We run bars that serve beer straight from insulated tanks, with no room for a long hose between tank and tap to calm the beer. We need a draught beer tap with its own hand-set flow control, mounted directly on the tank port.

1. Quantity: 20,000 a year.
2. Port: 1.5 inch hygienic clamp ferrule, 50.5 mm across, gasket groove on 43.5 mm diameter. Its clamp face lies 80 mm behind the tank's cladding; every control and service joint used with the cladding on must stay in front of it.
3. With the clamp fitting taken off, the tap must present a male G5/8 thread for our other lines.
4. Size: at most 250 mm high, and at most 225 mm from clamp face to foremost point in any handle position. The outlet must lie at least 70 mm below the port's axis.
5. Tank pressure is 1 to 2.5 bar. Shut, the tap must hold 6 bar without a leak.
6. Flow: 2 litres a minute anywhere in that pressure range, set by hand without tools. The setting must stay put.
7. One handle: pull forward to pour, with at most 10 N at its tip at 2.5 bar; let go, and it shuts. The same handle must also top a glass with a little foam.
8. Our branded handles have a female M10 thread and must fit.
9. Rough use: 100 N fore or aft at the middle of the grip without damage, and 15 Nm of twist about the port's axis without swivelling.
10. The spout must drain by itself after each pour.
11. Everything that beer touches must be safe for food and stand alkaline line cleaner. The outside, apart from the handle, is bright metal, to match our bars.

## Design

**What the brief fixes**

Beer arrives at up to 2.5 bar and must leave at 2 l/min without tearing its gas out, so the tap has to lose that pressure gently. Shut, it sees 6 bar. The handle may ask only 10 N, yet must survive 100 N. The cladding pushes all controls at least 80 mm ahead of the clamp face.

I put everything on one straight bore: shut-off valve in front, flow control behind it, then a long shank to the port.

**Losing pressure without foam**

| Option | At 2 l/min, 2.5 bar | Verdict |
|---|---|---|
| Short orifice | √(2 × 250,000 / 1000) = 22 m/s jet | Foams |
| Long ring gap round a cone | about 7.6 m/s in a 0.11 mm gap | Chosen |

The cone and the shank's bore share a taper of 8° per side. Moving the cone 3.41 mm changes the radial gap from 0.04 to 0.04 + 3.41 × tan 8° = 0.52 mm. For laminar flow, Δp = 12μLQ/(πDh³). With 1.5 mPa·s, a 20 mm length and a 12.7 mm mean diameter, plus the velocity head, 2 l/min needs about 0.15 mm at 1 bar and 0.11 mm at 2.5 bar. Both lie inside the travel.

A side spindle moves the cone with a pin 2 mm off centre: 2 × (1 − cos 135°) = 3.41 mm in 135° of lever. The cone's guide then meets the shank's end face, which stops it before the tapers can wedge. Two O-rings, squeezed from 2 to 1.6 mm (20%), seal the spindle and brake it.

**A valve that the beer helps to shut**

The rubber seal touches its 45° seat on a 12.1 mm circle, 115 mm². At 6 bar that is 0.6 × 115 = 69 N.

| Option | Consequence | Verdict |
|---|---|---|
| Beer pushes the seal open | The spring must exceed 69 N; 10 N at the tip allows 76 N at the piston, leaving 7 N for margin and spring rise | Too tight |
| Beer pushes the seal shut | The spring only has to return the parts | Chosen |

The handle tip stands 122 mm above the ball on which the lever rocks, and the lever's toe 16 mm below it: a ratio of 7.6. To open the seal at 2.5 bar, the toe needs 29 N for the beer and up to 9.7 N for the return spring, so 38.7 / 7.6 = 5.1 N at the tip. Friction of the ball's ring, estimated at up to 3.4 N at the piston, adds about 0.4 N. A 15° pull moves the piston 16 × sin 15° = 4.14 mm.

**Foam from the same handle**

Cracking the main valve could give a thin jet, but an opening of 0.7 mm² round a 38 mm circle is a gap of 0.02 mm. Nobody can hold that by hand. Instead, pushing the handle back 5° draws the piston forward 1.39 mm while the seal stays shut. That opens a groove in the piston's stem, 1.5 mm wide and 0.5 mm deep, whose size meters the jet.

A second spring holds this passage shut with 30 N. At 6 bar the beer pushes with at most 0.6 × 38.5 = 23 N on the piston's 7 mm collar.

**Letting air into the spout**

Two 2 mm drillings meet the piston's bore, one from outside and one from the spout. At rest a flat under the piston links them. Pouring cuts the outer one off from the flat after 0.6 mm of travel. In the foam position the piston covers the other.

**Holding the tap upright**

Friction on the body's end face alone would need 15,000 / (0.15 × 12.4) = 8 kN of clamping, or about 0.2 × 8,000 × 0.0286 = 46 Nm on the coupling nut, more than I want to ask of a small hook spanner. I use 24 serrations between body and shank. Their flanks touch over 24 × 0.75 × 2.3 = 41 mm², so 15 Nm at 10.2 mm radius gives 36 MPa. The clamp itself can be turned to any angle, so 15° steps do no harm.

**The lever under 100 N**

The load acts 75.75 mm above the ball. Pulled forward, the 8 mm neck meets the sloping wall of the bonnet's opening at 15°. The ball's play tips it onto the wall's upper end, 10.7 mm from the ball's centre, so the ball takes about 100 × 75.75 / 10.7 − 100 = 610 N. Pushed back, the piston stops on the nose plug, and the ball takes about 100 × 75.75 / 16 + 100 = 575 N. The neck then bends most, just above the ball: 100 × 70.7 / 50.3 = 141 MPa, against a yield of 400 MPa for cold-drawn 303 bar.

**Pieces, materials and processes**

At 20,000 a year a forging die and moulds are worth having; the round pieces are bar work.

| Pieces | Material | Process and what it asks |
|---|---|---|
| Body | Brass CW617N | Hot forged, machined, broached; 3° draft on the side bosses, blended roots, a chip groove ahead of the serrations; 8 µm electroless nickel inside and out, then chrome |
| Piston, cone, spindle, shank, adapter | Stainless 304 | Turned and milled, passivated; rounded pocket corners |
| Foam cup, retainer | Stainless 304 | Turned; flats milled on the retainer |
| Ball lever, flow lever | Stainless 303 | Turned; toe flats milled on the ball lever |
| Spout | Stainless 304 tube, 12 × 1.5 mm | One bend of 48 mm radius, polished |
| Bonnet, collar, side nut, coupling nut | Brass | Turned, knurled, chromed; four spanner holes drilled in the coupling nut |
| Nose plug | Brass | Turned, slotted, chromed |
| Ball seat | PEEK | Injection moulded, no undercuts; acetal would yield just short of 100 N on the grip |
| Friction washer | Acetal | Injection moulded, no undercuts; nylon would swell in the bore |
| Seat seal | EPDM | Compression moulded |
| Adapter washer | Silicone | Stamped from sheet |
| Springs | Stainless 301 wire | Coiled |
| Handle | Phenolic on a brass insert | Moulded and cored; so thick a wall would sink in ABS |

The O-rings are bought: 11 × 1.5 silicone for the ball, two 9.5 × 2 EPDM for the spindle and one 19 × 1.5 EPDM for the shank.

**Putting it together**

1. Screw spout and nose plug into the body; sealant fixes the spout's bend in line.
2. Fit seal, cup, foam spring and retainer to the piston, and push it in from the rear, pocket up.
3. From above, add ball seat, lever, ring, friction washer and bonnet. The washer stays 0.1 mm off the ball, so a tight bonnet cannot clamp the lever.
4. Insert return spring and cone, then the spindle with its rings. Find the cone's slot with the pin before screwing on the side nut, then fit the flow lever.
5. Set the flow lever open. Without the shank it can turn on to 150°, where the cone would stand 0.3 mm in the shank's way. Push in the shank and tighten the coupling nut.
6. Add collar, handle, and the adapter with its washer.

**Check against the brief**

| Need | Verdict |
|---|---|
| 1. 20,000 a year | Processes chosen for it; not costed |
| 2. Port and cladding | Met: 50.5 and 43.5 mm; the flow lever stays 92 mm and the coupling nut 94 mm ahead of the clamp face |
| 3. G5/8 | Met: the adapter unscrews from the shank |
| 4. Size | Met: 222 mm high; 203 mm long with the handle pulled; outlet 81 mm down at its higher edge |
| 5. 6 bar | To be tested; the seat seal interferes by 0.3 mm, and the spindle and shank rings are squeezed 20% |
| 6. Flow | To be tested, as is the holding of the setting |
| 7. Handle | Force met: about 5.5 N with estimated friction. Closing and foam to be tested |
| 8. M10 handle | Met: 12.5 mm of stud above the collar |
| 9. 100 N | Not met yet: pushed back, the round toe touches the piston's flat pocket wall at a point, and 473 N there is some 3,700 MPa by Hertz, which dents 304. It needs a broader face, or the lever a rear stop in the bonnet. The neck's pressure on the bonnet's edge has to be worked out too. The ball seat has only an estimate: an acetal one would begin to yield at about 98 N pushed back. PEEK yields at about 95 MPa against acetal's 65, so the seat bears about 98 × 95 / 65 = 143 N. Pulled forward, its load is a little higher, about 610 N against 575 N, which leaves 143 × 575 / 610 = 135 N; the 98 N still needs a contact sum |
| 9. 15 Nm | Serrations met: 36 MPa, or 72 MPa with only half the teeth touching, against a yield of about 120 MPa for forged CW617N; in the unscrewing direction the adapter's thread relies on its tightening, and the ferrule relies on the clamp's grip; both to be tested |
| 10. Draining | To be tested |
| 11. Hygiene and finish | Bright outside met; lining and cleaner resistance to be tested; food-contact declarations for rubbers, plastics and sealant to be obtained |

**Weak spots still open**

- The ball seat is the softest piece in the handle's load path, and even in PEEK it stays softer than the metal around it. Normal use puts only about 6 N on the handle, but the brief's 100 N decides.
- From 1 to 2.5 bar, the 2 l/min setting moves only about 9° of lever, so adjustment is sensitive. If bar staff can't set it, the taper must become shallower.
- In the foam position the piston covers the spout's vent by only 0.09 mm. A worn or badly placed edge could let a drip out of the air vent. The flat's rear end must come 0.3 mm forward, which leaves 1 mm of the vent open at rest.
- The return spring seats the valve with as little as 7.3 N when the cone is shut, about twice the estimated ring friction. Should the tap fail to close in tests, this spring must be stiffer; the handle's force leaves room.

design.py (build123d, millimetres) builds the pieces and their assembly, and ends with product, the parts list, where each made piece names the folder of its shop programs. Its other words: bodies: what moves as one, the first standing still; joins: how the copies of a body hold; joints: a tree, each at 0 in the pose drawn; holds_by: the pair that keeps a setting, or hand, or load; stops: copies that meet at the end of a range; loops: pins that close a linkage; followers: pushed along until they touch; springs: their two ends; order: each copy with the way it comes from, and how far; show: about six seconds of the product at work; stands: false if it is held, hung or bolted down; mounted: what a wall, door or bench holds; along: threaded on before the wire is fixed; yearly: how many are made in a year; spec: the ratings, loads, sizes and flows of such a product; lead: screwed in along its way.

FILE: design.py
"""Compensator beer tap with a long G5/8 shank and a 1.5 inch clamp adapter."""
from math import ceil, cos, pi, radians, sin, sqrt, tan

from build123d import *


# Places: x runs back from the nose, heights count from the bore's axis
BORE_Z = 84
LEVER_X, PIVOT_Z = 22.5, 16
SPINDLE_X = 66
SPOUT_X, SPOUT_LEAN = 39, 23

RUNNING = 0.08  # play on the diameter of running fits
END_PLAY = 0.1  # at each end of the spindle
EDGE = 0.4  # broken edges
KNURL_PITCH, KNURL_HELIX = 1, 30  # diamond knurl on bonnet, collar and both nuts
KNURL_DEPTH, KNURL_POINT = 0.25, 0.02  # its grooves and its points lie so far under the turned rim

# Threads: (major diameter, pitch)
SHANK_THREAD, SHANK_FLANK = (22.91, 25.4 / 14), 55  # G5/8, ISO 228
SHANK_MINOR, SHANK_FLAT, SHANK_PLAY = 20.59, 0.3, 0.2
ADAPTER_THREAD = (SHANK_THREAD[0] + SHANK_PLAY, SHANK_THREAD[1])
COUPLING_THREAD = (1.125 * 25.4, 25.4 / 18)  # 1-1/8-18 UNEF faucet coupling
BONNET_THREAD = (18, 1)
SIDE_THREAD = (17, 1)
HANDLE_THREAD = (10, 1.5)  # M10, as for European tap handles
PLUG_THREAD = (12, 1)
STEM_THREAD = (3, 0.5)  # piston and retainer
ARM_THREAD = (5, 0.5)  # flow lever
SPOUT_THREAD = (12, 1)

# Body, outside
NOSE_D, NOSE_L, BARREL_D = 19, 18, 23
FLARE_X, FLARE_END, FLARE_D = 48, 80, 32
SHOULDER_X, REAR_X = 78, 86
TOP_Z, TOP_THREAD_Z = 21, 16.5
SIDE_D, SIDE_SHOULDER, SIDE_END = 20, 17.5, 27.5
BOSS_L, BOSS_ROOT_D, BOSS_END_D, BOSS_RIB = 35, 20.5, 17, 6
TOP_BLEND, SIDE_BLEND, SPOUT_BLEND, BOSS_EDGE = 2.5, 1.8, 6, 1
DRAFT = 3

# Body, inside
GUIDE_D, SEAT_X, CHAMBER_D = 11, 42.5, 18
SPIGOT_D, SPIGOT_BORE_X = 22, 75
TOP_BORE_D, BALL_STEP_Z, LEVER_HOLE_D = 14, 11, 12
SIDE_BORE_D, SIDE_STEP = 13, 11
WINDOW_R, WINDOW_CORNER = 6, 2
PASSAGE_D, SOCKET_D, SOCKET_L, SOCKET_MOUTH = 9, 12.1, 11, 2  # the plain mouth steadies the spout and hides its thread
SOCKET_TAP, SOCKET_DRILL = SOCKET_L + 2.5, SOCKET_L + 4
VENT_D, AIR_VENT_X, SPOUT_VENT_X, SPOUT_VENT_L = 2, 13.5, 27, 17
PLUG_HEAD_D, PLUG_HEAD_L, PLUG_L = 15, 2, 8
PLUG_TAP, PLUG_SLOT, PLUG_HOLE_D = PLUG_L + 2.5, 1.5, 1.5

# Serrations that key the body to the shank
TEETH, TOOTH_FLANK, TOOTH_PLAY = 24, 30, 0.05  # the play is on each flank
TOOTH_TIP_D, TOOTH_ROOT_D, TOOTH_ROOT_R, TOOTH_END_X = 21.2, 18.9, 0.8, 80  # on the shank
SERRATION_D, SERRATION_X = (19.7, 21.5), (77, 79.7)  # in the body, with room for the broach's chips ahead of them

# Spout
SPOUT_D, SPOUT_WALL = 12, 1.5
SPOUT_UPPER, SPOUT_LOWER, SPOUT_BEND, SPOUT_R = SOCKET_L + 15.5, 29, 10, 48

# Valve: the handle swings POUR forward and FOAM back
POUR, FOAM = 15, 5
STROKE, FOAM_STROKE = PIVOT_Z * sin(radians(POUR)), PIVOT_Z * sin(radians(FOAM))
PISTON_X, PISTON_D, BARREL_END_X = PLUG_L + FOAM_STROKE, GUIDE_D - RUNNING, 31
VENT_FLAT, VENT_LAP = 0.5, (0.6, 1.3)  # a flat under the piston links the two vents at rest, and laps each by so much
VENT_FLAT_X = (AIR_VENT_X + VENT_D / 2 - VENT_LAP[0], SPOUT_VENT_X - VENT_D / 2 + VENT_LAP[1])
POCKET, POCKET_FLOOR = (9, 6, 1.6), 3.2  # length, width, corner; depth below the axis
SEAL_X, SEAL_D, SEAL_L, SEAL_R, SEAL_BORE = 42.1, 14, 3.4, 2.5, 5.3
SEAL_SQUEEZE = 0.4  # the piston's collar presses so far into the seal's face, and shuts the foam passage
NECK_D, LIFT_D, LIFT_L, LIFT_X = 5, 7, 1, SEAL_X + SEAL_SQUEEZE
GROOVE_W, GROOVE_DEPTH, GROOVE_L, GROOVE_X = 1.5, 0.5, 7.8, LIFT_X + 0.3
CUP_X, CUP_BORE, CUP_L, CUP_PLATE, CUP_NOSE_D = SEAL_X + SEAL_L, 4, 2.6, 1, 5.6
STEM_D = CUP_BORE - RUNNING
CUP_STEP_D, CUP_STEP, SLEEVE_D = 9.8, 1.5, 6.8  # these centre the springs
RETAINER_X, RETAINER_L = 51.5, 5
RETAINER_D, RETAINER_HEAD, RETAINER_AF = 9.5, 1.2, 8

# Ball lever and its bearing, heights from the ball's centre
BALL_SEAT_BORE, BALL_SEAT_RIM, BALL_OPENING = 12, 0.5, 10.8  # the seat rises past the ball's middle and takes the side load at the stops
BALL_D, TOE_D, TOE_W, TOE_END = BALL_SEAT_BORE - RUNNING, 8.9, 5.8, -PIVOT_Z - 2.5
UPPER_NECK_D, LOWER_NECK_D, NECK_R = 8, (4.2, 9), 1.5
STOP_D, STOP_Z = 10.6, (11.2, 12.5, 13.5)  # the collar's stop: foot and top of its flare, and the shoulder that the collar is tightened on
STEM_END = 42
FRICTION_D, FRICTION_Z, FRICTION_MOUTH = 13.8, (2.4, 3.6, TOP_Z - PIVOT_Z), 11.4  # friction washer: foot, throat and top
FRICTION_PLAY = 0.1  # off the ball, so that the bonnet can never clamp the lever
BONNET_RING_Z = 1.7  # the washer holds the ring in the wedge between ball and bore

# Bonnet, collar and handle, heights from the ball's centre
BONNET_D, BONNET_Z, DOME_R = 21, -2.4, 11.4
BONNET_RIM = sqrt(DOME_R**2 - BONNET_D**2 / 4)
COLLAR_D, COLLAR_Z, COLLAR_RING_Z = 21.5, 6.5, 13
COLLAR_WAIST, COLLAR_TOP_D, COLLAR_TOP = (14, 15.5), 19.5, 29.5
HANDLE_L, HANDLE_FOOT_D, HANDLE_TIP_R = 92.5, 21, 10.5
HANDLE_SWELL = 7  # the flank leaves the dome at this angle
INSERT_D, INSERT_L = 14, 15
CORE_D, CORE_TIP_D, CORE_L = 8.4, 6.5, 81

# Compensator
CONE_X, CONE_D, CONE_GUIDE_L, CONE_AF = 54, CHAMBER_D - RUNNING, 19, 15
CONE_NECK_D, CONE_NECK_L = 14, 3
TAPER, TAPER_D, TIP_D, LEAST_GAP = 8, 15.5, 6, 0.04
RECESS_D, RECESS_L = 13, 7.2
SLOT_D, THROW, PIN_END, LEAD_IN = 4, 2, 5, 0.7
PIN_D, LUG_REACH, LUG_END = SLOT_D - RUNNING, 3.6, 9.4  # at its root the pin widens into a stop lug
SPINDLE_D, RING_GROOVE, RING_Y = SIDE_BORE_D - RUNNING, (9.8, 2.6), (14.5, 19)

# Flow lever: it hangs FLOW_REST below the horizontal when the cone is fully open
FLOW_REST, FLOW_TURN, LUG_TURN = 32, 135, 150  # the cone meets the shank; failing that, the lug stops the pin short of its dead centre
PIN_ANGLE = -FLOW_REST  # the pin swings from its foremost place through the lowest toward the rear
CONE_TRAVEL = THROW * (1 - cos(radians(FLOW_TURN)))
SLOT_Z, SLOT_W, SLOT_FLOOR = SPINDLE_X - THROW - CONE_X, SLOT_D + 2 * THROW + 0.4, PIN_END - 0.5  # in the cone
HUB_D, HUB_END = 10, 40
ARM_Y, ARM_REACH, ARM_TAPER = 35, 28.5, (5.6, 21)
ARM_ROOT_D, ARM_TIP_D = 5, 8.5
ARM_SEAT, ARM_STUD, ARM_FLANGE = 3.5, 5.5, (6, 4.1)  # the flange is sunk in the hub
ARM_SPOT_D, ARM_TAP, ARM_DRILL = 6.2, 7.8, 8.6
SIDE_NUT_D, SIDE_NUT_Y, SIDE_NUT_END, SIDE_NUT_R = 20.5, 19, 29.5, 3
SIDE_NUT_THREAD_Y = 22  # the skirt is plain, so that the pin is in the cone before the thread takes

# Shank and coupling nut
SHANK_X = CONE_X + CONE_GUIDE_L + CONE_TRAVEL  # its face stops the cone's guide, and so sets the least gap
SHANK_END_X, SHANK_BORE = 181.5, 10
SHANK_FLANGE_D, SHANK_FLANGE_X = 26.8, 90
SHANK_GROOVE, SHANK_RING_X = (19.6, 2.1), 82.5
SHANK_NECK_D, SHANK_NECK_X = 25, 94.5
SHANK_THREAD_X = SHANK_NECK_X + SHANK_THREAD[1]
NUT_D, NUT_X, NUT_L, NUT_BORE = 33, 80, 12.5, SHANK_NECK_D + 0.2
NUT_HOLES, NUT_HOLE_D, NUT_HOLE_X, NUT_TURN = 4, 3.5, 87, 52

# Adapter: clamp ferrule to ISO 2852 and DIN 32676, size 1.5 inch
ADAPTER_X, ADAPTER_L, ADAPTER_D = 166.5, 20, 30
HEX_AF, HEX_L, HEX_TURN = 26, 9.5, 12
FLANGE_D, FLANGE_RIM, FLANGE_SLOPE, FLANGE_BLEND = 50.5, 2.85, 20, 2.5
GASKET_D, GASKET_GROOVE = 43.5, (2.5, 1.6)
ADAPTER_DEPTH = SHANK_END_X - ADAPTER_X  # the shank is tightened on a metal step, which sets the washer's squeeze
ADAPTER_RELIEF, WASHER_RECESS = 3, (18.5, 2)
WASHER = (18, 12, 2.5)  # outside, bore, thickness before it is squeezed

# Springs: (wire, outside diameter, active coils, free length, fitted length)
RETURN_SPRING = (0.9, 12, 6, 28.5, CONE_X + RECESS_L - CUP_X - CUP_PLATE)
FOAM_SPRING = (1.1, 9.2, 3, 12, RETAINER_X + RETAINER_L - RETAINER_HEAD - CUP_X - CUP_STEP)

# O-rings: (bore, cord)
BONNET_RING, SPINDLE_RING, COUPLING_RING = (11, 1.5), (9.5, 2), (19, 1.5)

UP = (Align.CENTER, Align.CENTER, Align.MIN)
CUT = Mode.SUBTRACT


def leaning(x, lean):
    """A plane on the bore's axis whose z points down and forward."""
    a = radians(lean)
    return Plane((x, 0, 0), x_dir=(cos(a), 0, -sin(a)), z_dir=(-sin(a), 0, -cos(a)))


BORE = Plane.YZ
TOP = Plane((LEVER_X, 0, 0))
SIDE = Plane((SPINDLE_X, 0, 0), x_dir=(1, 0, 0), z_dir=(0, -1, 0))
SPOUT = leaning(SPOUT_X, SPOUT_LEAN)
PIN = Rot(0, 0, PIN_ANGLE) * Pos(THROW, 0, PIN_END)


def section(*corners):
    """Half the section of a round piece about z. A corner is (diameter, z), or (diameter, z, radius) if it is rounded."""
    with BuildSketch(Plane.XZ) as sketch:
        Polygon(*[(d / 2, z) for d, z, *_ in corners], align=None)
        for d, z, *radius in corners:
            if radius:
                fillet(sketch.vertices().sort_by_distance((d / 2, z, 0))[0], radius[0])
    return sketch.sketch


def relief(thread):
    """Diameter and width of the groove that ends an outer thread."""
    d, pitch = thread
    return round(d - 1.4 * pitch, 1), max(1.5 * pitch, 1)


def knurl(d, start, end):
    """A round of diameter d that is covered with the knurl's pyramids; it trims a piece's rim."""
    steps, rise = 2 * round(pi * d / KNURL_PITCH), KNURL_PITCH / 2 / tan(radians(KNURL_HELIX))
    rows = ceil((end - start) / rise) + 1
    rings = [[Vector(d / 2 - (KNURL_DEPTH if (j + k) % 2 else KNURL_POINT), 0, start + (k - 0.5) * rise).rotate(Axis.Z, 360 * j / steps)
              for j in range(steps)] for k in range(rows + 1)]
    flanks = [(ring[j], ring[(j + side) % steps], rings[k + up][j])
              for k, ring in enumerate(rings) for j in range(k % 2, steps, 2) for side in (-1, 1) for up in (-1, 1) if 0 <= k + up <= rows]
    return Solid(Shell([Face(Wire.make_polygon(corners)) for corners in (rings[0], *flanks, rings[-1])]))


def tooth_flank(d, play=0):
    """Where the flank of the shank's tooth gap on +x, moved into the gap by the play, lies at about that diameter."""
    a, centre = radians(TOOTH_FLANK), TOOTH_ROOT_D / 2 + TOOTH_ROOT_R
    return d / 2, (TOOTH_ROOT_R - play) / cos(a) + (d / 2 - centre) * tan(a)


def serration():
    """The outline that is broached in the body."""
    tip, root = (tooth_flank(d, TOOTH_PLAY) for d in SERRATION_D)
    return [Vector(x, side * y).rotate(Axis.Z, 360 * k / TEETH) for k in range(TEETH) for (x, y), side in ((root, -1), (tip, -1), (tip, 1), (root, 1))]


def make_body_form():
    """Barrel and bosses with their blends, as they are forged and polished."""
    with BuildPart() as form:
        with BuildSketch():
            with BuildLine():
                Polyline((FLARE_END, FLARE_D / 2), (FLARE_END, 0), (0, 0), (0, NOSE_D / 2))
                TangentArc((NOSE_L, BARREL_D / 2), (0, NOSE_D / 2), tangent=(-1, 0))
                Line((NOSE_L, BARREL_D / 2), (FLARE_X, BARREL_D / 2))
                TangentArc((FLARE_X, BARREL_D / 2), (FLARE_END, FLARE_D / 2), tangent=(1, 0))
            make_face()
        revolve(axis=Axis.X)
        with Locations(TOP):
            Cylinder(BONNET_THREAD[0] / 2, TOP_Z, align=UP)
        fillet(form.edges(Select.NEW), TOP_BLEND)
        for side in (SIDE, SIDE.reverse()):  # the far boss is a blind pad
            with Locations(side):
                Cone(SIDE_D / 2 + SIDE_SHOULDER * tan(radians(DRAFT)), SIDE_D / 2, SIDE_SHOULDER, align=UP)
            fillet(form.edges(Select.NEW), SIDE_BLEND)
        for s, d, rib in ((0, BOSS_ROOT_D, BOSS_RIB), (BOSS_L, BOSS_END_D, 0)):  # the rib over the vent fades toward the boss's end
            with BuildSketch(SPOUT.offset(s)):
                with BuildLine():
                    Spline([Vector(d / 2 + rib * max(-cos(radians(a)), 0) ** 6, 0).rotate(Axis.Z, a) for a in range(0, 360, 15)], periodic=True)
                make_face()
        loft()
        fillet(form.edges(Select.NEW), SPOUT_BLEND)
        fillet(form.faces().sort_by(Axis(SPOUT.origin, SPOUT.z_dir))[-1].edges(), BOSS_EDGE)
        fillet(form.faces().sort_by(Axis.X)[0].edges(), BOSS_EDGE)
    return form.part


def make_body():
    with BuildPart() as body:
        add(make_body_form())
        # Threaded ends for the coupling nut, the bonnet and the side nut
        d = COUPLING_THREAD[0]
        revolve(BORE * section((d, SHOULDER_X), (FLARE_D - 2, SHOULDER_X), (FLARE_D + 2, SHOULDER_X - 2), (FLARE_D + 2, REAR_X), (d, REAR_X)), Axis.X, mode=CUT)
        revolve(BORE * section((0, FLARE_END), (d, FLARE_END), (d, REAR_X - 1), (d - 2, REAR_X), (0, REAR_X)), Axis.X)
        chamfer(body.faces().sort_by(Axis.Z)[-1].edges(), 0.7)
        d = SIDE_THREAD[0]
        revolve(SIDE * section((0, SIDE_SHOULDER), (d, SIDE_SHOULDER), (d, SIDE_END - 0.7), (d - 1.4, SIDE_END), (0, SIDE_END)),
                Axis(SIDE.origin, SIDE.z_dir))
        # Main bore: plug, piston guide, seat, valve chamber, cone guide, serrations, shank's spigot
        tip_d, (front, rear) = SERRATION_D[0], SERRATION_X
        revolve(BORE * section(
            (0, 0), (PLUG_HEAD_D, 0), (PLUG_HEAD_D, PLUG_HEAD_L), (PLUG_THREAD[0], PLUG_HEAD_L), (PLUG_THREAD[0], PLUG_TAP), (GUIDE_D, PLUG_TAP),
            (GUIDE_D, SEAT_X), (CHAMBER_D, SEAT_X + (CHAMBER_D - GUIDE_D) / 2), (CHAMBER_D, SPIGOT_BORE_X),
            (SPIGOT_D, SPIGOT_BORE_X), (SPIGOT_D, front), (tip_d, front), (tip_d, rear - EDGE), (SPIGOT_D, rear),
            (SPIGOT_D, REAR_X - 1.2), (SPIGOT_D + 1, REAR_X), (0, REAR_X)), Axis.X, mode=CUT)
        with BuildSketch(BORE.offset(front)):
            Polygon(*serration(), align=None)
        extrude(amount=rear - front, mode=CUT)
        with Locations(TOP.offset(TOP_Z)):
            CounterSinkHole(TOP_BORE_D / 2, TOP_BORE_D / 2 + 0.3, TOP_Z - BALL_STEP_Z, 40)
            Hole(LEVER_HOLE_D / 2, TOP_Z)
        with Locations(SIDE.offset(SIDE_END)):
            CounterSinkHole(SIDE_BORE_D / 2, SIDE_BORE_D / 2 + 0.5, SIDE_END - SIDE_STEP, 40)
        with BuildSketch(SIDE) as window:  # for the spindle's pin: its two straight sides stop the lug
            Circle(WINDOW_R)
            with Locations(Rot(0, 0, 0), Rot(0, 0, LUG_TURN - 180)), Locations((0, PIN_D / 2 + WINDOW_R)):
                Rectangle(2 * WINDOW_R, 2 * WINDOW_R, mode=CUT)
            fillet(window.vertices(), WINDOW_CORNER)
        extrude(amount=SIDE_STEP, mode=CUT)
        d, pitch = SPOUT_THREAD
        revolve(SPOUT * section(
            (0, 0), (PASSAGE_D, 0), (PASSAGE_D, BOSS_L - SOCKET_DRILL), (d - pitch, BOSS_L - SOCKET_DRILL), (d - pitch, BOSS_L - SOCKET_TAP),
            (d, BOSS_L - SOCKET_TAP), (d, BOSS_L - SOCKET_MOUTH), (SOCKET_D, BOSS_L - SOCKET_MOUTH), (SOCKET_D, BOSS_L), (0, BOSS_L)),
            Axis(SPOUT.origin, SPOUT.z_dir), mode=CUT)
        # Vents from the guide to the air and to the spout
        for x, length in ((AIR_VENT_X, BARREL_D / 2 + 1), (SPOUT_VENT_X, SPOUT_VENT_L)):
            with Locations(leaning(x, 0)):
                Cylinder(VENT_D / 2, length, align=UP, mode=CUT)
    return body.part


def make_spout():
    with BuildPart() as spout:
        with BuildLine(Plane.XZ) as path:
            upper = Line((0, 0), (0, SPOUT_UPPER))
            bend = JernArc(upper @ 1, upper % 1, SPOUT_R, -SPOUT_BEND)
            Line(bend @ 1, bend @ 1 + (bend % 1) * SPOUT_LOWER)
        with BuildSketch():
            Circle(SPOUT_D / 2)
            Circle(SPOUT_D / 2 - SPOUT_WALL, mode=CUT)
        sweep(path=path.wire())
    return spout.part


def make_nose_plug():
    d, (neck_d, neck_l), head_d = PLUG_THREAD[0], relief(PLUG_THREAD), PLUG_HEAD_D - 0.2
    with BuildPart() as plug:
        revolve(section((PLUG_HOLE_D, 0), (head_d - 0.6, 0), (head_d, 0.3), (head_d, PLUG_HEAD_L), (neck_d, PLUG_HEAD_L), (neck_d, PLUG_HEAD_L + neck_l),
                        (d, PLUG_HEAD_L + neck_l), (d, PLUG_L - 0.7), (d - 1.4, PLUG_L), (PLUG_HOLE_D, PLUG_L)), Axis.Z)
        Box(PLUG_HEAD_D, PLUG_SLOT, PLUG_SLOT, align=UP, mode=CUT)
    return plug.part


def make_piston_blank():  # z counts from the body's nose
    d, (relief_d, relief_l), end = STEM_THREAD[0], relief(STEM_THREAD), RETAINER_X + RETAINER_L
    with BuildPart() as blank:
        revolve(section(
            (0, PISTON_X), (PISTON_D - 1, PISTON_X), (PISTON_D, PISTON_X + 0.5), (PISTON_D, BARREL_END_X), (NECK_D, BARREL_END_X + 3, 1),
            (NECK_D, LIFT_X - LIFT_L - 2, 1), (LIFT_D, LIFT_X - LIFT_L), (LIFT_D, LIFT_X), (STEM_D, LIFT_X), (STEM_D, RETAINER_X),
            (relief_d, RETAINER_X), (relief_d, RETAINER_X + relief_l), (d, RETAINER_X + relief_l), (d, end - 0.5), (d - 1, end), (0, end)), Axis.Z)
    return blank.part


def make_piston():
    front, rear = VENT_FLAT_X
    with BuildPart() as piston:
        add(make_piston_blank())
        with BuildSketch(Plane.XZ.offset(POCKET_FLOOR)):  # pocket for the lever's toe
            with Locations((0, LEVER_X)):
                RectangleRounded(POCKET[1], POCKET[0], POCKET[2])
        extrude(amount=-GUIDE_D, mode=CUT)
        with Locations((0, VENT_FLAT - PISTON_D, front)):  # vent flat
            Box(PISTON_D, PISTON_D, rear - front, align=UP, mode=CUT)
        with BuildSketch(Plane.XZ.offset(GROOVE_DEPTH - STEM_D / 2)):  # foam groove, inside the cup
            with Locations((0, GROOVE_X + GROOVE_L / 2)):
                SlotOverall(GROOVE_L, GROOVE_W, rotation=90)
        extrude(amount=-GROOVE_DEPTH, mode=CUT)
    return piston.part


def make_seat_seal():
    with BuildPart() as seal:
        revolve(section((SEAL_BORE, 0), (SEAL_D, 0, SEAL_R), (SEAL_D, SEAL_L), (SEAL_BORE, SEAL_L)), Axis.Z)
    return seal.part

def make_foam_cup():  # its nose carries the seal and meets the piston's collar
    nose = LIFT_X - CUP_X
    with BuildPart() as cup:
        revolve(section((CUP_BORE, nose), (CUP_NOSE_D - 0.4, nose), (CUP_NOSE_D, nose + EDGE), (CUP_NOSE_D, 0), (SEAL_D, 0), (SEAL_D, CUP_PLATE),
                        (CUP_STEP_D, CUP_PLATE), (CUP_STEP_D, CUP_STEP), (SLEEVE_D, CUP_STEP), (SLEEVE_D, CUP_L), (CUP_BORE, CUP_L)), Axis.Z)
    return cup.part


def make_retainer():
    d, head = STEM_THREAD[0], RETAINER_L - RETAINER_HEAD
    with BuildPart() as retainer:
        revolve(section((d, 0), (SLEEVE_D, 0), (SLEEVE_D, head), (RETAINER_D, head), (RETAINER_D, RETAINER_L), (d, RETAINER_L)), Axis.Z)
        Box(RETAINER_D, RETAINER_AF, RETAINER_L, align=UP, mode=Mode.INTERSECT)
    return retainer.part


def make_spring(wire, outside, coils, free, fitted):
    with BuildPart() as spring:
        Cylinder(outside / 2, fitted, align=UP)
        Hole(outside / 2 - wire)
    return spring.part


def make_o_ring(bore, cord):
    with BuildPart() as ring:
        Torus((bore + cord) / 2, cord / 2)
    return ring.part


def make_ball_lever():
    d, (relief_d, relief_l), (foot, flare, stop) = HANDLE_THREAD[0], relief(HANDLE_THREAD), STOP_Z
    with BuildPart() as lever:
        with BuildSketch(Plane.XZ) as half:
            Polygon((0, -PIVOT_Z), (LOWER_NECK_D[0] / 2, -PIVOT_Z), (LOWER_NECK_D[1] / 2, 0), (UPPER_NECK_D / 2, 0), (UPPER_NECK_D / 2, foot),
                    (STOP_D / 2, flare), (STOP_D / 2, stop), (relief_d / 2, stop), (relief_d / 2, stop + relief_l), (d / 2, stop + relief_l),
                    (d / 2, STEM_END - 1), (d / 2 - 1, STEM_END), (0, STEM_END), align=None)
            Circle(BALL_D / 2)
            with Locations((0, -PIVOT_Z)):
                Circle(TOE_D / 2)
            split(bisect_by=Plane.YZ)
            fillet([v for v in half.vertices() if 1 < v.X < UPPER_NECK_D / 2 + 0.1 and v.Y < BALL_D / 2 and v.Y > 1 - PIVOT_Z], NECK_R)
        revolve(axis=Axis.Z)
        split(bisect_by=Plane.XY.offset(TOE_END))
        with Locations((0, 0, -PIVOT_Z)), GridLocations(0, TOE_W + TOE_D, 1, 2):  # flats keep the lever from spinning
            Box(TOE_D, TOE_D, TOE_D, mode=CUT)
    return lever.part


def make_ball_seat():  # the ball's centre is the origin
    d, foot = TOP_BORE_D - RUNNING, BALL_STEP_Z - PIVOT_Z
    with BuildPart() as seat:
        revolve(section((BALL_OPENING, foot), (d, foot), (d, BALL_SEAT_RIM),
                        (BALL_SEAT_BORE, BALL_SEAT_RIM), (BALL_SEAT_BORE, 0), (BALL_OPENING, 0)), Axis.Z)
        Sphere(BALL_SEAT_BORE / 2, arc_size2=0, align=(Align.CENTER, Align.CENTER, Align.MAX), mode=CUT)
    return seat.part


def make_friction_washer():  # the ball's centre is the origin
    foot, throat, top = FRICTION_Z
    with BuildPart() as washer:
        revolve(section((BALL_OPENING, foot), (FRICTION_D, foot), (FRICTION_D, top), (FRICTION_MOUTH, top), (BALL_OPENING, throat)), Axis.Z)
        Sphere(BALL_D / 2 + FRICTION_PLAY, mode=CUT)
    return washer.part


def make_bonnet_blank():
    d, ceiling, a = BONNET_THREAD[0], TOP_Z - PIVOT_Z, radians(POUR)
    opening = [(UPPER_NECK_D / cos(a) + 2 * z * tan(a), z) for z in (DOME_R, ceiling)]  # its wall stops the lever
    with BuildPart() as bonnet:
        revolve(section((d + 2 * EDGE, BONNET_Z), (BONNET_D - 2 * EDGE, BONNET_Z), (BONNET_D, BONNET_Z + EDGE), (BONNET_D, DOME_R), *opening,
                        (d, ceiling), (d, TOP_THREAD_Z - PIVOT_Z + EDGE), (d + 2 * EDGE, TOP_THREAD_Z - PIVOT_Z)), Axis.Z)
        Sphere(DOME_R, mode=Mode.INTERSECT)
    return bonnet.part


def make_bonnet():
    with BuildPart() as bonnet:
        add(make_bonnet_blank())
        add(knurl(BONNET_D, BONNET_Z, DOME_R), mode=Mode.INTERSECT)
    return bonnet.part


def make_collar_blank():
    d, bore, stop = HANDLE_THREAD[0], STOP_D + 0.4, STOP_Z[-1]
    with BuildPart() as collar:
        revolve(section((d, stop), (bore, stop), (bore, COLLAR_Z), (COLLAR_D - 2 * EDGE, COLLAR_Z), (COLLAR_D, COLLAR_Z + EDGE), (COLLAR_D, COLLAR_RING_Z),
                        (*COLLAR_WAIST, 2.5), (COLLAR_TOP_D, COLLAR_TOP - EDGE), (COLLAR_TOP_D - 2 * EDGE, COLLAR_TOP), (d, COLLAR_TOP)), Axis.Z)
        Sphere(DOME_R + 0.5, mode=CUT)  # swings over the bonnet's dome
    return collar.part


def make_collar():
    with BuildPart() as collar:
        add(make_collar_blank())
        add(knurl(COLLAR_D, COLLAR_Z, COLLAR_TOP), mode=Mode.INTERSECT)
    return collar.part


def make_handle_insert():
    with BuildPart() as insert:
        Cylinder(INSERT_D / 2, INSERT_L, align=UP)
        Hole(HANDLE_THREAD[0] / 2)
    return insert.part


def make_handle():  # phenolic: a wall this thick would sink in ABS
    with BuildPart() as handle:
        with BuildSketch(Plane.XZ) as half:
            with BuildLine():
                dome = CenterArc((0, HANDLE_L - HANDLE_TIP_R), HANDLE_TIP_R, 90, HANDLE_SWELL - 90)
                TangentArc(dome @ 1, (HANDLE_FOOT_D / 2, 0), tangent=dome % 1)
                Polyline((HANDLE_FOOT_D / 2, 0), (0, 0), (0, HANDLE_L))
            make_face()
            fillet(half.vertices().group_by(Axis.Y)[0].sort_by(Axis.X)[-1], 1)
        revolve(axis=Axis.Z)
        Cylinder(INSERT_D / 2, INSERT_L, align=UP, mode=CUT)
        Cone(CORE_D / 2, CORE_TIP_D / 2, CORE_L, align=UP, mode=CUT)
    return handle.part


def make_cone():
    base = CONE_GUIDE_L + CONE_NECK_L
    tip = base + (TAPER_D - TIP_D) / 2 / tan(radians(TAPER)) + TIP_D / 2
    with BuildPart() as cone:
        revolve(section((0, RECESS_L), (RECESS_D, RECESS_L), (RECESS_D, 0), (CONE_D - 0.6, 0), (CONE_D, 0.3), (CONE_D, CONE_GUIDE_L),
                        (CONE_NECK_D, CONE_GUIDE_L), (CONE_NECK_D, base), (TAPER_D, base), (TAPER_D - 2 * (tip - base) * tan(radians(TAPER)), tip, 2.5),
                        (0, tip)), Axis.Z)
        with GridLocations(0, CONE_AF + CONE_D, 1, 2):  # the beer passes the guide along two flats
            Box(CONE_D, CONE_D, CONE_GUIDE_L, align=UP, mode=CUT)
        with BuildSketch(Plane.YZ.offset(-SLOT_FLOOR)):  # socket for the spindle's pin
            with Locations((0, SLOT_Z)):
                SlotOverall(SLOT_W, SLOT_D)
        extrude(amount=-CONE_D / 2, mode=CUT)
        with BuildSketch(Plane.YZ.offset(LEAD_IN - CONE_D / 2)):  # its lead-in
            with Locations((0, SLOT_Z)):
                SlotOverall(SLOT_W, SLOT_D)
        extrude(amount=-2 * LEAD_IN, taper=-45, mode=CUT)
    return cone.part


def make_spindle():  # z counts from the bore's axis; the flow lever lies toward +x
    (groove_d, groove_w), inner, outer = RING_GROOVE, SIDE_STEP + END_PLAY, SIDE_END - END_PLAY
    with BuildPart() as spindle:
        revolve(section((0, inner), (SPINDLE_D - 1, inner), (SPINDLE_D, inner + 0.5), (SPINDLE_D, outer), (HUB_D, outer),
                        (HUB_D, HUB_END - 1.2, 0.8), (HUB_D / 3, HUB_END, 8), (0, HUB_END)), Axis.Z)
        for y in RING_Y:
            revolve(section((groove_d, y - groove_w / 2), (SIDE_BORE_D, y - groove_w / 2), (SIDE_BORE_D, y + groove_w / 2), (groove_d, y + groove_w / 2)),
                    Axis.Z, mode=CUT)
        with Locations(PIN):
            Cylinder(PIN_D / 2, inner - PIN_END, align=UP)
        chamfer(spindle.faces().sort_by(Axis.Z)[0].edges(), LEAD_IN)
        with BuildSketch(Plane(PIN).offset(LUG_END - PIN_END)):  # stop lug
            SlotArc(Edge.make_line((0, 0), (LUG_REACH - THROW, 0)), PIN_D)
        extrude(amount=inner - LUG_END)
        with Locations(Plane((HUB_D / 2, 0, ARM_Y), z_dir=(1, 0, 0))):  # counterbored and tapped for the flow lever
            CounterBoreHole(ARM_THREAD[0] / 2, ARM_SPOT_D / 2, HUB_D / 2 - ARM_SEAT, ARM_TAP)
            Hole((ARM_THREAD[0] - ARM_THREAD[1]) / 2, ARM_DRILL)
    return spindle.part


def make_side_nut_blank():
    d, hole = SIDE_THREAD[0], HUB_D + 0.2
    with BuildPart() as nut:
        revolve(section((d + 2 * EDGE, SIDE_NUT_Y), (SIDE_NUT_D - 0.6, SIDE_NUT_Y), (SIDE_NUT_D, SIDE_NUT_Y + 0.3), (SIDE_NUT_D, SIDE_NUT_END, SIDE_NUT_R),
                        (hole, SIDE_NUT_END), (hole, SIDE_END + 0.3), (hole + 0.6, SIDE_END), (d, SIDE_END),
                        (d, SIDE_NUT_THREAD_Y + EDGE), (d + 2 * EDGE, SIDE_NUT_THREAD_Y)), Axis.Z)
    return nut.part


def make_side_nut():
    with BuildPart() as nut:
        add(make_side_nut_blank())
        add(knurl(SIDE_NUT_D, SIDE_NUT_Y, SIDE_NUT_END), mode=Mode.INTERSECT)
    return nut.part


def make_flow_lever():  # z counts from the spindle's axis
    d, (relief_d, relief_l), tip = ARM_THREAD[0], relief(ARM_THREAD), ARM_SEAT - ARM_STUD
    with BuildPart() as arm:
        revolve(section((0, tip), (d - 2 * EDGE, tip), (d, tip + EDGE), (d, ARM_SEAT - relief_l), (relief_d, ARM_SEAT - relief_l), (relief_d, ARM_SEAT),
                        (ARM_FLANGE[0], ARM_SEAT), ARM_FLANGE, (ARM_ROOT_D, ARM_FLANGE[1]), (ARM_ROOT_D, ARM_TAPER[0]), (ARM_TIP_D, ARM_TAPER[1], 20),
                        (ARM_TIP_D, ARM_REACH - 1, 0.6), (ARM_TIP_D / 3, ARM_REACH, 6), (0, ARM_REACH)), Axis.Z)
    return arm.part


def make_shank_blank():  # z counts from the body's nose
    d, spigot, (groove_d, groove_w) = SHANK_THREAD[0], SPIGOT_D - RUNNING, SHANK_GROOVE
    shut, slope = SHANK_X + CONE_NECK_L, 2 * tan(radians(TAPER))
    shut_d = TAPER_D + 2 * LEAST_GAP  # the taper all but fits the cone at the end of its travel
    with BuildPart() as shank:
        revolve(section(
            (shut_d + (shut - SHANK_X) * slope, SHANK_X), (TOOTH_TIP_D - 2 * LEAD_IN, SHANK_X), (TOOTH_TIP_D, SHANK_X + LEAD_IN),
            (TOOTH_TIP_D, TOOTH_END_X), (spigot, TOOTH_END_X + EDGE),
            (spigot, SHANK_RING_X - groove_w / 2), (groove_d, SHANK_RING_X - groove_w / 2), (groove_d, SHANK_RING_X + groove_w / 2),
            (spigot, SHANK_RING_X + groove_w / 2), (spigot, REAR_X), (SHANK_FLANGE_D, REAR_X), (SHANK_FLANGE_D, SHANK_FLANGE_X),
            (SHANK_NECK_D, SHANK_FLANGE_X), (SHANK_NECK_D, SHANK_NECK_X), (d, SHANK_NECK_X), (d, SHANK_END_X - 1.3), (d - 2.6, SHANK_END_X),
            (SHANK_BORE, SHANK_END_X), (SHANK_BORE, shut + (shut_d - SHANK_BORE) / slope)), Axis.Z)
    return shank.part


def whitworth(root_d, crest_d):
    """One turn of the G5/8 groove, outside or inside. Its root and crest are flat"""
    pitch, mouth_d = SHANK_THREAD[1], crest_d + (0.1 if crest_d > root_d else -0.1)
    mouth = SHANK_FLAT + abs(mouth_d - root_d) * tan(radians(SHANK_FLANK / 2))
    groove = section((root_d, -SHANK_FLAT / 2), (mouth_d, -mouth / 2), (mouth_d, mouth / 2), (root_d, SHANK_FLAT / 2))
    return Solid.sweep(groove.face(), Helix(pitch, pitch, crest_d / 2), is_frenet=True)


def make_shank():
    (d, pitch), (x, y) = SHANK_THREAD, tooth_flank(SPIGOT_D)
    with BuildPart() as shank:
        add(make_shank_blank())
        with BuildSketch(Plane.XY.offset(SHANK_X), mode=Mode.PRIVATE) as gap:  # serrations
            Polygon((x - y / tan(radians(TOOTH_FLANK)), 0), (x, -y), (x, y), align=None)
            fillet(gap.vertices().sort_by(Axis.X)[0], TOOTH_ROOT_R)
        with PolarLocations(0, TEETH):
            add(extrude(gap.sketch, TOOTH_END_X - SHANK_X, mode=Mode.PRIVATE), mode=CUT)
        with Locations([(0, 0, SHANK_THREAD_X + k * pitch) for k in range(ceil((SHANK_END_X - SHANK_THREAD_X) / pitch))]):
            add(whitworth(SHANK_MINOR, d), mode=CUT)
    return shank.part


def make_coupling_nut_blank():
    d, lip = COUPLING_THREAD[0], SHANK_FLANGE_X - NUT_X
    with BuildPart() as nut:
        revolve(section((d + 2 * EDGE, 0), (NUT_D - 1, 0), (NUT_D, 0.5), (NUT_D, NUT_L - 0.5), (NUT_D - 1, NUT_L),
                        (NUT_BORE, NUT_L), (NUT_BORE, lip + 0.2), (NUT_BORE + 0.4, lip), (d, lip), (d, EDGE)), Axis.Z)
        with Locations((0, 0, NUT_HOLE_X - NUT_X)), PolarLocations(NUT_D / 2, NUT_HOLES):  # for a hook spanner
            Cylinder(NUT_HOLE_D / 2, NUT_D / 4, rotation=(0, 90, 0), mode=CUT)
    return nut.part


def make_coupling_nut():
    with BuildPart() as nut:
        add(make_coupling_nut_blank())
        add(knurl(NUT_D, 0, NUT_L), mode=Mode.INTERSECT)
    return nut.part


def make_adapter_blank():
    relief_d, minor, end = ADAPTER_THREAD[0] + EDGE, SHANK_MINOR + SHANK_PLAY, ADAPTER_DEPTH - ADAPTER_RELIEF
    recess_d, floor, rim = WASHER_RECESS[0], ADAPTER_DEPTH + WASHER_RECESS[1], ADAPTER_L - FLANGE_RIM
    root = rim - (FLANGE_D - ADAPTER_D) / 2 * tan(radians(FLANGE_SLOPE))
    with BuildPart() as blank:
        revolve(section((relief_d, 0), (HEX_AF - 0.5, 0), (ADAPTER_D, 1.5), (ADAPTER_D, root, FLANGE_BLEND), (FLANGE_D, rim), (FLANGE_D, ADAPTER_L),
                        (SHANK_BORE, ADAPTER_L), (SHANK_BORE, floor), (recess_d, floor), (recess_d, ADAPTER_DEPTH),
                        (relief_d, ADAPTER_DEPTH), (relief_d, end), (minor, end), (minor, (relief_d - minor) / 2)), Axis.Z)
    return blank.part


def make_adapter():
    (d, pitch), (groove_w, groove_depth) = ADAPTER_THREAD, GASKET_GROOVE
    start = (SHANK_THREAD_X - ADAPTER_X + pitch * (0.5 + HEX_TURN / 360)) % pitch - 2 * pitch  # its groove lies over the shank's crest
    with BuildPart() as adapter:
        add(make_adapter_blank())
        with Locations([(0, 0, start + k * pitch) for k in range(ceil((ADAPTER_DEPTH - ADAPTER_RELIEF - start) / pitch + 0.5))]):
            add(whitworth(d, SHANK_MINOR + SHANK_PLAY), mode=CUT)
        with BuildSketch():
            Circle(ADAPTER_D)
            RegularPolygon(HEX_AF / 2, 6, major_radius=False, mode=CUT)
        extrude(amount=HEX_L, mode=CUT)
        with BuildSketch(Plane.XZ):  # groove for the clamp gasket's bead
            with Locations((GASKET_D / 2, ADAPTER_L)):
                SlotOverall(2 * groove_depth, groove_w, rotation=90)
        revolve(axis=Axis.Z, mode=CUT)
    return adapter.part


def make_adapter_washer():
    with BuildPart() as washer:
        Cylinder(WASHER[0] / 2, WASHER[2], align=UP)
        Hole(WASHER[1] / 2)
    return washer.part


BODY = Pos(0, 0, BORE_Z)
PIVOT = BODY * TOP.offset(PIVOT_Z).location
SPINDLE = BODY * SIDE.location * Rot(0, 0, 180 + FLOW_REST)


def on_bore(x, turn=0):
    return BODY * BORE.offset(x).location * Rot(0, 0, turn)


if __name__ == "__main__":
    assembly = Compound(children=[
        BODY * make_body(),  # Body-1
        BODY * SPOUT.offset(BOSS_L - SOCKET_L).location * make_spout(),  # Spout-1
        on_bore(0) * make_nose_plug(),  # Nose plug-1
        on_bore(0) * make_piston(),  # Piston-1
        on_bore(SEAL_X) * make_seat_seal(),  # Seat seal-1
        on_bore(CUP_X) * make_foam_cup(),  # Foam cup-1
        on_bore(CUP_X + CUP_STEP) * make_spring(*FOAM_SPRING),  # Foam spring-1
        on_bore(RETAINER_X) * make_retainer(),  # Retainer-1
        on_bore(CUP_X + CUP_PLATE) * make_spring(*RETURN_SPRING),  # Return spring-1
        PIVOT * make_ball_seat(),  # Ball seat-1
        PIVOT * make_ball_lever(),  # Ball lever-1
        PIVOT * make_friction_washer(),  # Friction washer-1
        PIVOT * Pos(0, 0, BONNET_RING_Z) * make_o_ring(*BONNET_RING),  # Bonnet ring-1
        PIVOT * make_bonnet(),  # Bonnet-1
        PIVOT * make_collar(),  # Collar-1
        PIVOT * Pos(0, 0, COLLAR_TOP) * make_handle_insert(),  # Handle insert-1
        PIVOT * Pos(0, 0, COLLAR_TOP) * make_handle(),  # Handle-1
        on_bore(CONE_X) * make_cone(),  # Cone-1
        SPINDLE * make_spindle(),  # Spindle-1
        *[SPINDLE * Pos(0, 0, y) * make_o_ring(*SPINDLE_RING) for y in RING_Y],  # Spindle ring
        SPINDLE * make_side_nut(),  # Side nut-1
        SPINDLE * Pos(0, 0, ARM_Y) * Rot(0, 90, 0) * make_flow_lever(),  # Flow lever-1
        on_bore(0) * make_shank(),  # Shank-1
        on_bore(SHANK_RING_X) * make_o_ring(*COUPLING_RING),  # Coupling ring-1
        on_bore(NUT_X, NUT_TURN) * make_coupling_nut(),  # Coupling nut-1
        on_bore(SHANK_END_X + (WASHER_RECESS[1] - WASHER[2]) / 2) * make_adapter_washer(),  # Adapter washer-1
        on_bore(ADAPTER_X, HEX_TURN) * make_adapter(),  # Adapter-1
    ])


def made(name, material, finish, *threads):
    piece = {"folder": name.lower().replace(" ", "_"), "material": material, "finish": finish}
    return name, piece | ({"threads": list(threads)} if threads else {})


def o_ring(name, size, material):
    return name, {"bought": f"ORING {size[0]}x{size[1]}", "material": material}


def thread(size, male, start, end, plane=Plane.XY):
    return {"male": male, "d": size[0], "pitch": size[1], "from": plane.offset(start).origin, "to": plane.offset(end).origin}


def at(x, y=0, z=0):
    return [x, y, BORE_Z + z]


BRASS = "brass CW617N"  # the body is lined with electroless nickel, so that the beer touches no brass
STEEL = "stainless steel 304"
WIRE = "stainless spring steel 301"
FREE_STEEL = "stainless steel 303"  # cold-drawn bar, yield 400 MPa
ACETAL = "acetal (POM)"  # nylon would swell tight in its bore
PEEK = "PEEK"  # yields at about 95 MPa; acetal's 65 would not bear 100 N on the grip
X, Y, Z = [1, 0, 0], [0, 1, 0], [0, 0, 1]
FRONT, NEAR, BELOW = [-1, 0, 0], [0, -1, 0], [0, 0, -1]

product = {
    "name": "Compensator beer tap with clamp adapter",
    "yearly": 20000,

    "pieces": dict([
        made("Body", BRASS, "chrome", thread(COUPLING_THREAD, True, NUT_X, REAR_X, BORE), thread(PLUG_THREAD, False, PLUG_HEAD_L, PLUG_TAP, BORE),
             thread(BONNET_THREAD, True, TOP_THREAD_Z, TOP_Z, TOP), thread(SIDE_THREAD, True, SIDE_SHOULDER + 1.5, SIDE_END, SIDE),
             thread(SPOUT_THREAD, False, BOSS_L - SOCKET_TAP, BOSS_L - SOCKET_MOUTH, SPOUT)),
        made("Spout", STEEL, "stainless steel", thread(SPOUT_THREAD, True, 0, SOCKET_L - 1)),
        made("Nose plug", BRASS, "chrome", thread(PLUG_THREAD, True, PLUG_HEAD_L, PLUG_L)),
        made("Piston", STEEL, "stainless steel", thread(STEM_THREAD, True, RETAINER_X, RETAINER_X + RETAINER_L)),
        made("Seat seal", "rubber EPDM", "black rubber"),
        made("Foam cup", STEEL, "stainless steel"),
        made("Foam spring", WIRE, "stainless steel"),
        made("Retainer", STEEL, "stainless steel", thread(STEM_THREAD, False, 0, RETAINER_L)),
        made("Return spring", WIRE, "stainless steel"),
        made("Ball seat", PEEK, "black plastic"),
        made("Ball lever", FREE_STEEL, "stainless steel", thread(HANDLE_THREAD, True, STOP_Z[-1], STEM_END)),
        made("Friction washer", ACETAL, "white plastic"),
        made("Bonnet", BRASS, "chrome", thread(BONNET_THREAD, False, TOP_THREAD_Z - PIVOT_Z, TOP_Z - PIVOT_Z)),
        made("Collar", BRASS, "chrome", thread(HANDLE_THREAD, False, STOP_Z[-1], COLLAR_TOP)),
        made("Handle insert", BRASS, "brass", thread(HANDLE_THREAD, False, 0, INSERT_L)),
        made("Handle", "bakelite", "black plastic"),
        made("Cone", STEEL, "stainless steel"),
        made("Spindle", STEEL, "stainless steel", thread(ARM_THREAD, False, ARM_SEAT - ARM_STUD, ARM_SEAT, Plane((0, 0, ARM_Y), z_dir=X))),
        made("Side nut", BRASS, "chrome", thread(SIDE_THREAD, False, SIDE_NUT_THREAD_Y, SIDE_END)),
        made("Flow lever", FREE_STEEL, "stainless steel", thread(ARM_THREAD, True, ARM_SEAT - ARM_STUD, ARM_SEAT)),
        made("Shank", STEEL, "stainless steel", thread(SHANK_THREAD, True, SHANK_THREAD_X, SHANK_END_X)),
        made("Coupling nut", BRASS, "chrome", thread(COUPLING_THREAD, False, 0, REAR_X - NUT_X)),
        made("Adapter washer", "silicone", "white rubber"),
        made("Adapter", STEEL, "stainless steel"),
        o_ring("Bonnet ring", BONNET_RING, "silicone"),  # 50 Shore A: the greased ball stays free enough for the spring to shut the tap
        o_ring("Spindle ring", SPINDLE_RING, "rubber EPDM"),  # 70 Shore A
        o_ring("Coupling ring", COUPLING_RING, "rubber EPDM"),  # 70 Shore A
    ]),
    "bodies": {
        "frame": ["Adapter-1", "Shank-1", "Body-1"],
        "lever": ["Ball lever-1", "Collar-1", "Handle insert-1", "Handle-1"],
        "piston": ["Piston-1", "Retainer-1"],
        "cup": ["Foam cup-1", "Seat seal-1"],
        "spindle": ["Spindle-1", "Spindle ring-1", "Spindle ring-2", "Flow lever-1"],
        "cone": ["Cone-1"],
    },
    "joins": [
        ["Spout-1", "Body-1", "glue"],  # thread sealant for drinking water; it also keeps the bend in line
        ["Flow lever-1", "Spindle-1", "glue"],  # thread locker
        ["Handle-1", "Handle insert-1", "overmould"],
    ],
    "joints": [
        {"name": "pour", "type": "hinge", "on": "frame", "moves": "lever", "at": at(LEVER_X, 0, PIVOT_Z), "axis": NEAR, "range": [-FOAM, POUR]},
        {"name": "piston", "type": "slide", "on": "frame", "moves": "piston", "at": at(LEVER_X), "axis": X, "range": [-FOAM_STROKE, STROKE]},
        {"name": "valve", "type": "slide", "on": "frame", "moves": "cup", "at": at(CUP_X), "axis": X, "range": [0, STROKE]},
        {"name": "flow", "type": "hinge", "on": "frame", "moves": "spindle", "at": at(SPINDLE_X, -RING_Y[0]), "axis": NEAR, "range": [0, FLOW_TURN],
         "holds_by": ["Spindle ring-1", "Body-1"]},  # both rings brake it
        {"name": "cone", "type": "slide", "on": "frame", "moves": "cone", "at": at(SPINDLE_X), "axis": X, "range": [0, CONE_TRAVEL]},
    ],
    "loops": [
        {"between": ["piston", "lever"], "type": "slot", "at": at(LEVER_X), "axis": Y, "along": Z},
        {"between": ["cone", "spindle"], "type": "slot", "at": list((SPINDLE * PIN * Pos(0, 0, 2)).position), "axis": Y, "along": Z},
    ],
    "followers": [{"joint": "valve", "between": ["Foam cup-1", "Piston-1"], "toward": -1}],
    "stops": [
        {"joint": "pour", "at": POUR, "between": ["Ball lever-1", "Bonnet-1"]},
        {"joint": "pour", "at": -FOAM, "between": ["Piston-1", "Nose plug-1"]},
        {"joint": "flow", "at": 0, "between": ["Spindle-1", "Body-1"]},
        {"joint": "flow", "at": FLOW_TURN, "between": ["Cone-1", "Shank-1"]},
    ],
    "springs": [
        {"copy": "Return spring-1", "from": ["cup", at(CUP_X + CUP_PLATE)], "to": ["cone", at(CONE_X + RECESS_L)]},
        {"copy": "Foam spring-1", "from": ["cup", at(CUP_X + CUP_STEP)], "to": ["piston", at(CUP_X + CUP_STEP + FOAM_SPRING[-1])]},
    ],
    "order": [
        {"put": ["Body-1"]},
        {"put": ["Spout-1"], "from": SPOUT.z_dir, "travel": 20},
        {"put": ["Nose plug-1"], "from": FRONT, "travel": 15},
        {"group": "cup", "steps": [{"put": ["Foam cup-1"]}, {"put": ["Seat seal-1"], "from": FRONT, "travel": 5}]},
        {"group": "valve", "steps": [{"put": ["Piston-1"]}, *[{"put": [copy], "from": X, "travel": 20} for copy in ("@cup", "Foam spring-1", "Retainer-1")]]},
        {"put": ["@valve"], "from": X, "travel": 85},
        *[{"put": [copy], "from": Z, "travel": 60} for copy in ("Ball seat-1", "Ball lever-1", "Bonnet ring-1", "Friction washer-1", "Bonnet-1")],
        *[{"put": [copy], "from": X, "travel": 45} for copy in ("Return spring-1", "Cone-1")],
        {"group": "spindle", "steps": [{"put": ["Spindle-1"]}, {"put": ["Spindle ring-1"], "from": Y, "travel": 15}, {"put": ["Spindle ring-2"], "from": NEAR, "travel": 25}]},
        *[{"put": [copy], "from": NEAR, "travel": 30} for copy in ("@spindle", "Side nut-1")],
        {"put": ["Flow lever-1"], "from": Plane(SPINDLE).x_dir, "travel": 10},
        {"group": "shank", "steps": [{"put": ["Shank-1"]}, {"put": ["Coupling ring-1"], "from": FRONT, "travel": 10}]},
        *[{"put": [copy], "from": X, "travel": 110} for copy in ("@shank", "Coupling nut-1")],
        {"put": ["Collar-1"], "from": Z, "travel": 45},
        {"group": "handle", "steps": [{"put": ["Handle insert-1"]}, {"put": ["Handle-1"], "from": Z, "travel": 20}]},  # moulded on
        {"put": ["@handle"], "from": Z, "travel": 20},
        {"group": "adapter", "steps": [{"put": ["Adapter-1"]}, {"put": ["Adapter washer-1"], "from": FRONT, "travel": 25}]},
        {"put": ["@adapter"], "from": X, "travel": 25, "lead": SHANK_THREAD[1], "at": at(ADAPTER_X)},
    ],
    "show": [
        {"move": {"pour": POUR}, "seconds": 1},
        {"move": {"flow": FLOW_TURN}, "seconds": 1.5},
        {"move": {"flow": 0}, "seconds": 1.5},
        {"move": {"pour": 0}, "seconds": 0.6},
        {"move": {"pour": -FOAM}, "seconds": 0.7},
        {"move": {"pour": 0}, "seconds": 0.7},
    ],
    "stands": False,
    "mounted": ["Adapter-1"],
    "spec": {
        "size": [187, None, 222],
        "mates": [["Shank-1", "G5/8"]],
        "work": [{"drive": "pour", "by": "hand", "out": "piston", "travel": 5.5, "newtons": 85},
                 {"drive": "flow", "by": "finger", "out": "cone", "travel": CONE_TRAVEL, "newtons": 115}],
        "loads": [{"in": "Body-1", "bar": 6}, {"in": "Shank-1", "bar": 6}],
        "flows": [{"of": "beer", "bar": 6, "in": at(ADAPTER_X + ADAPTER_L - 1), "out": at(10, 0, -80), "open": {"pour": POUR}, "shut": {"pour": 0}}],
    },
}
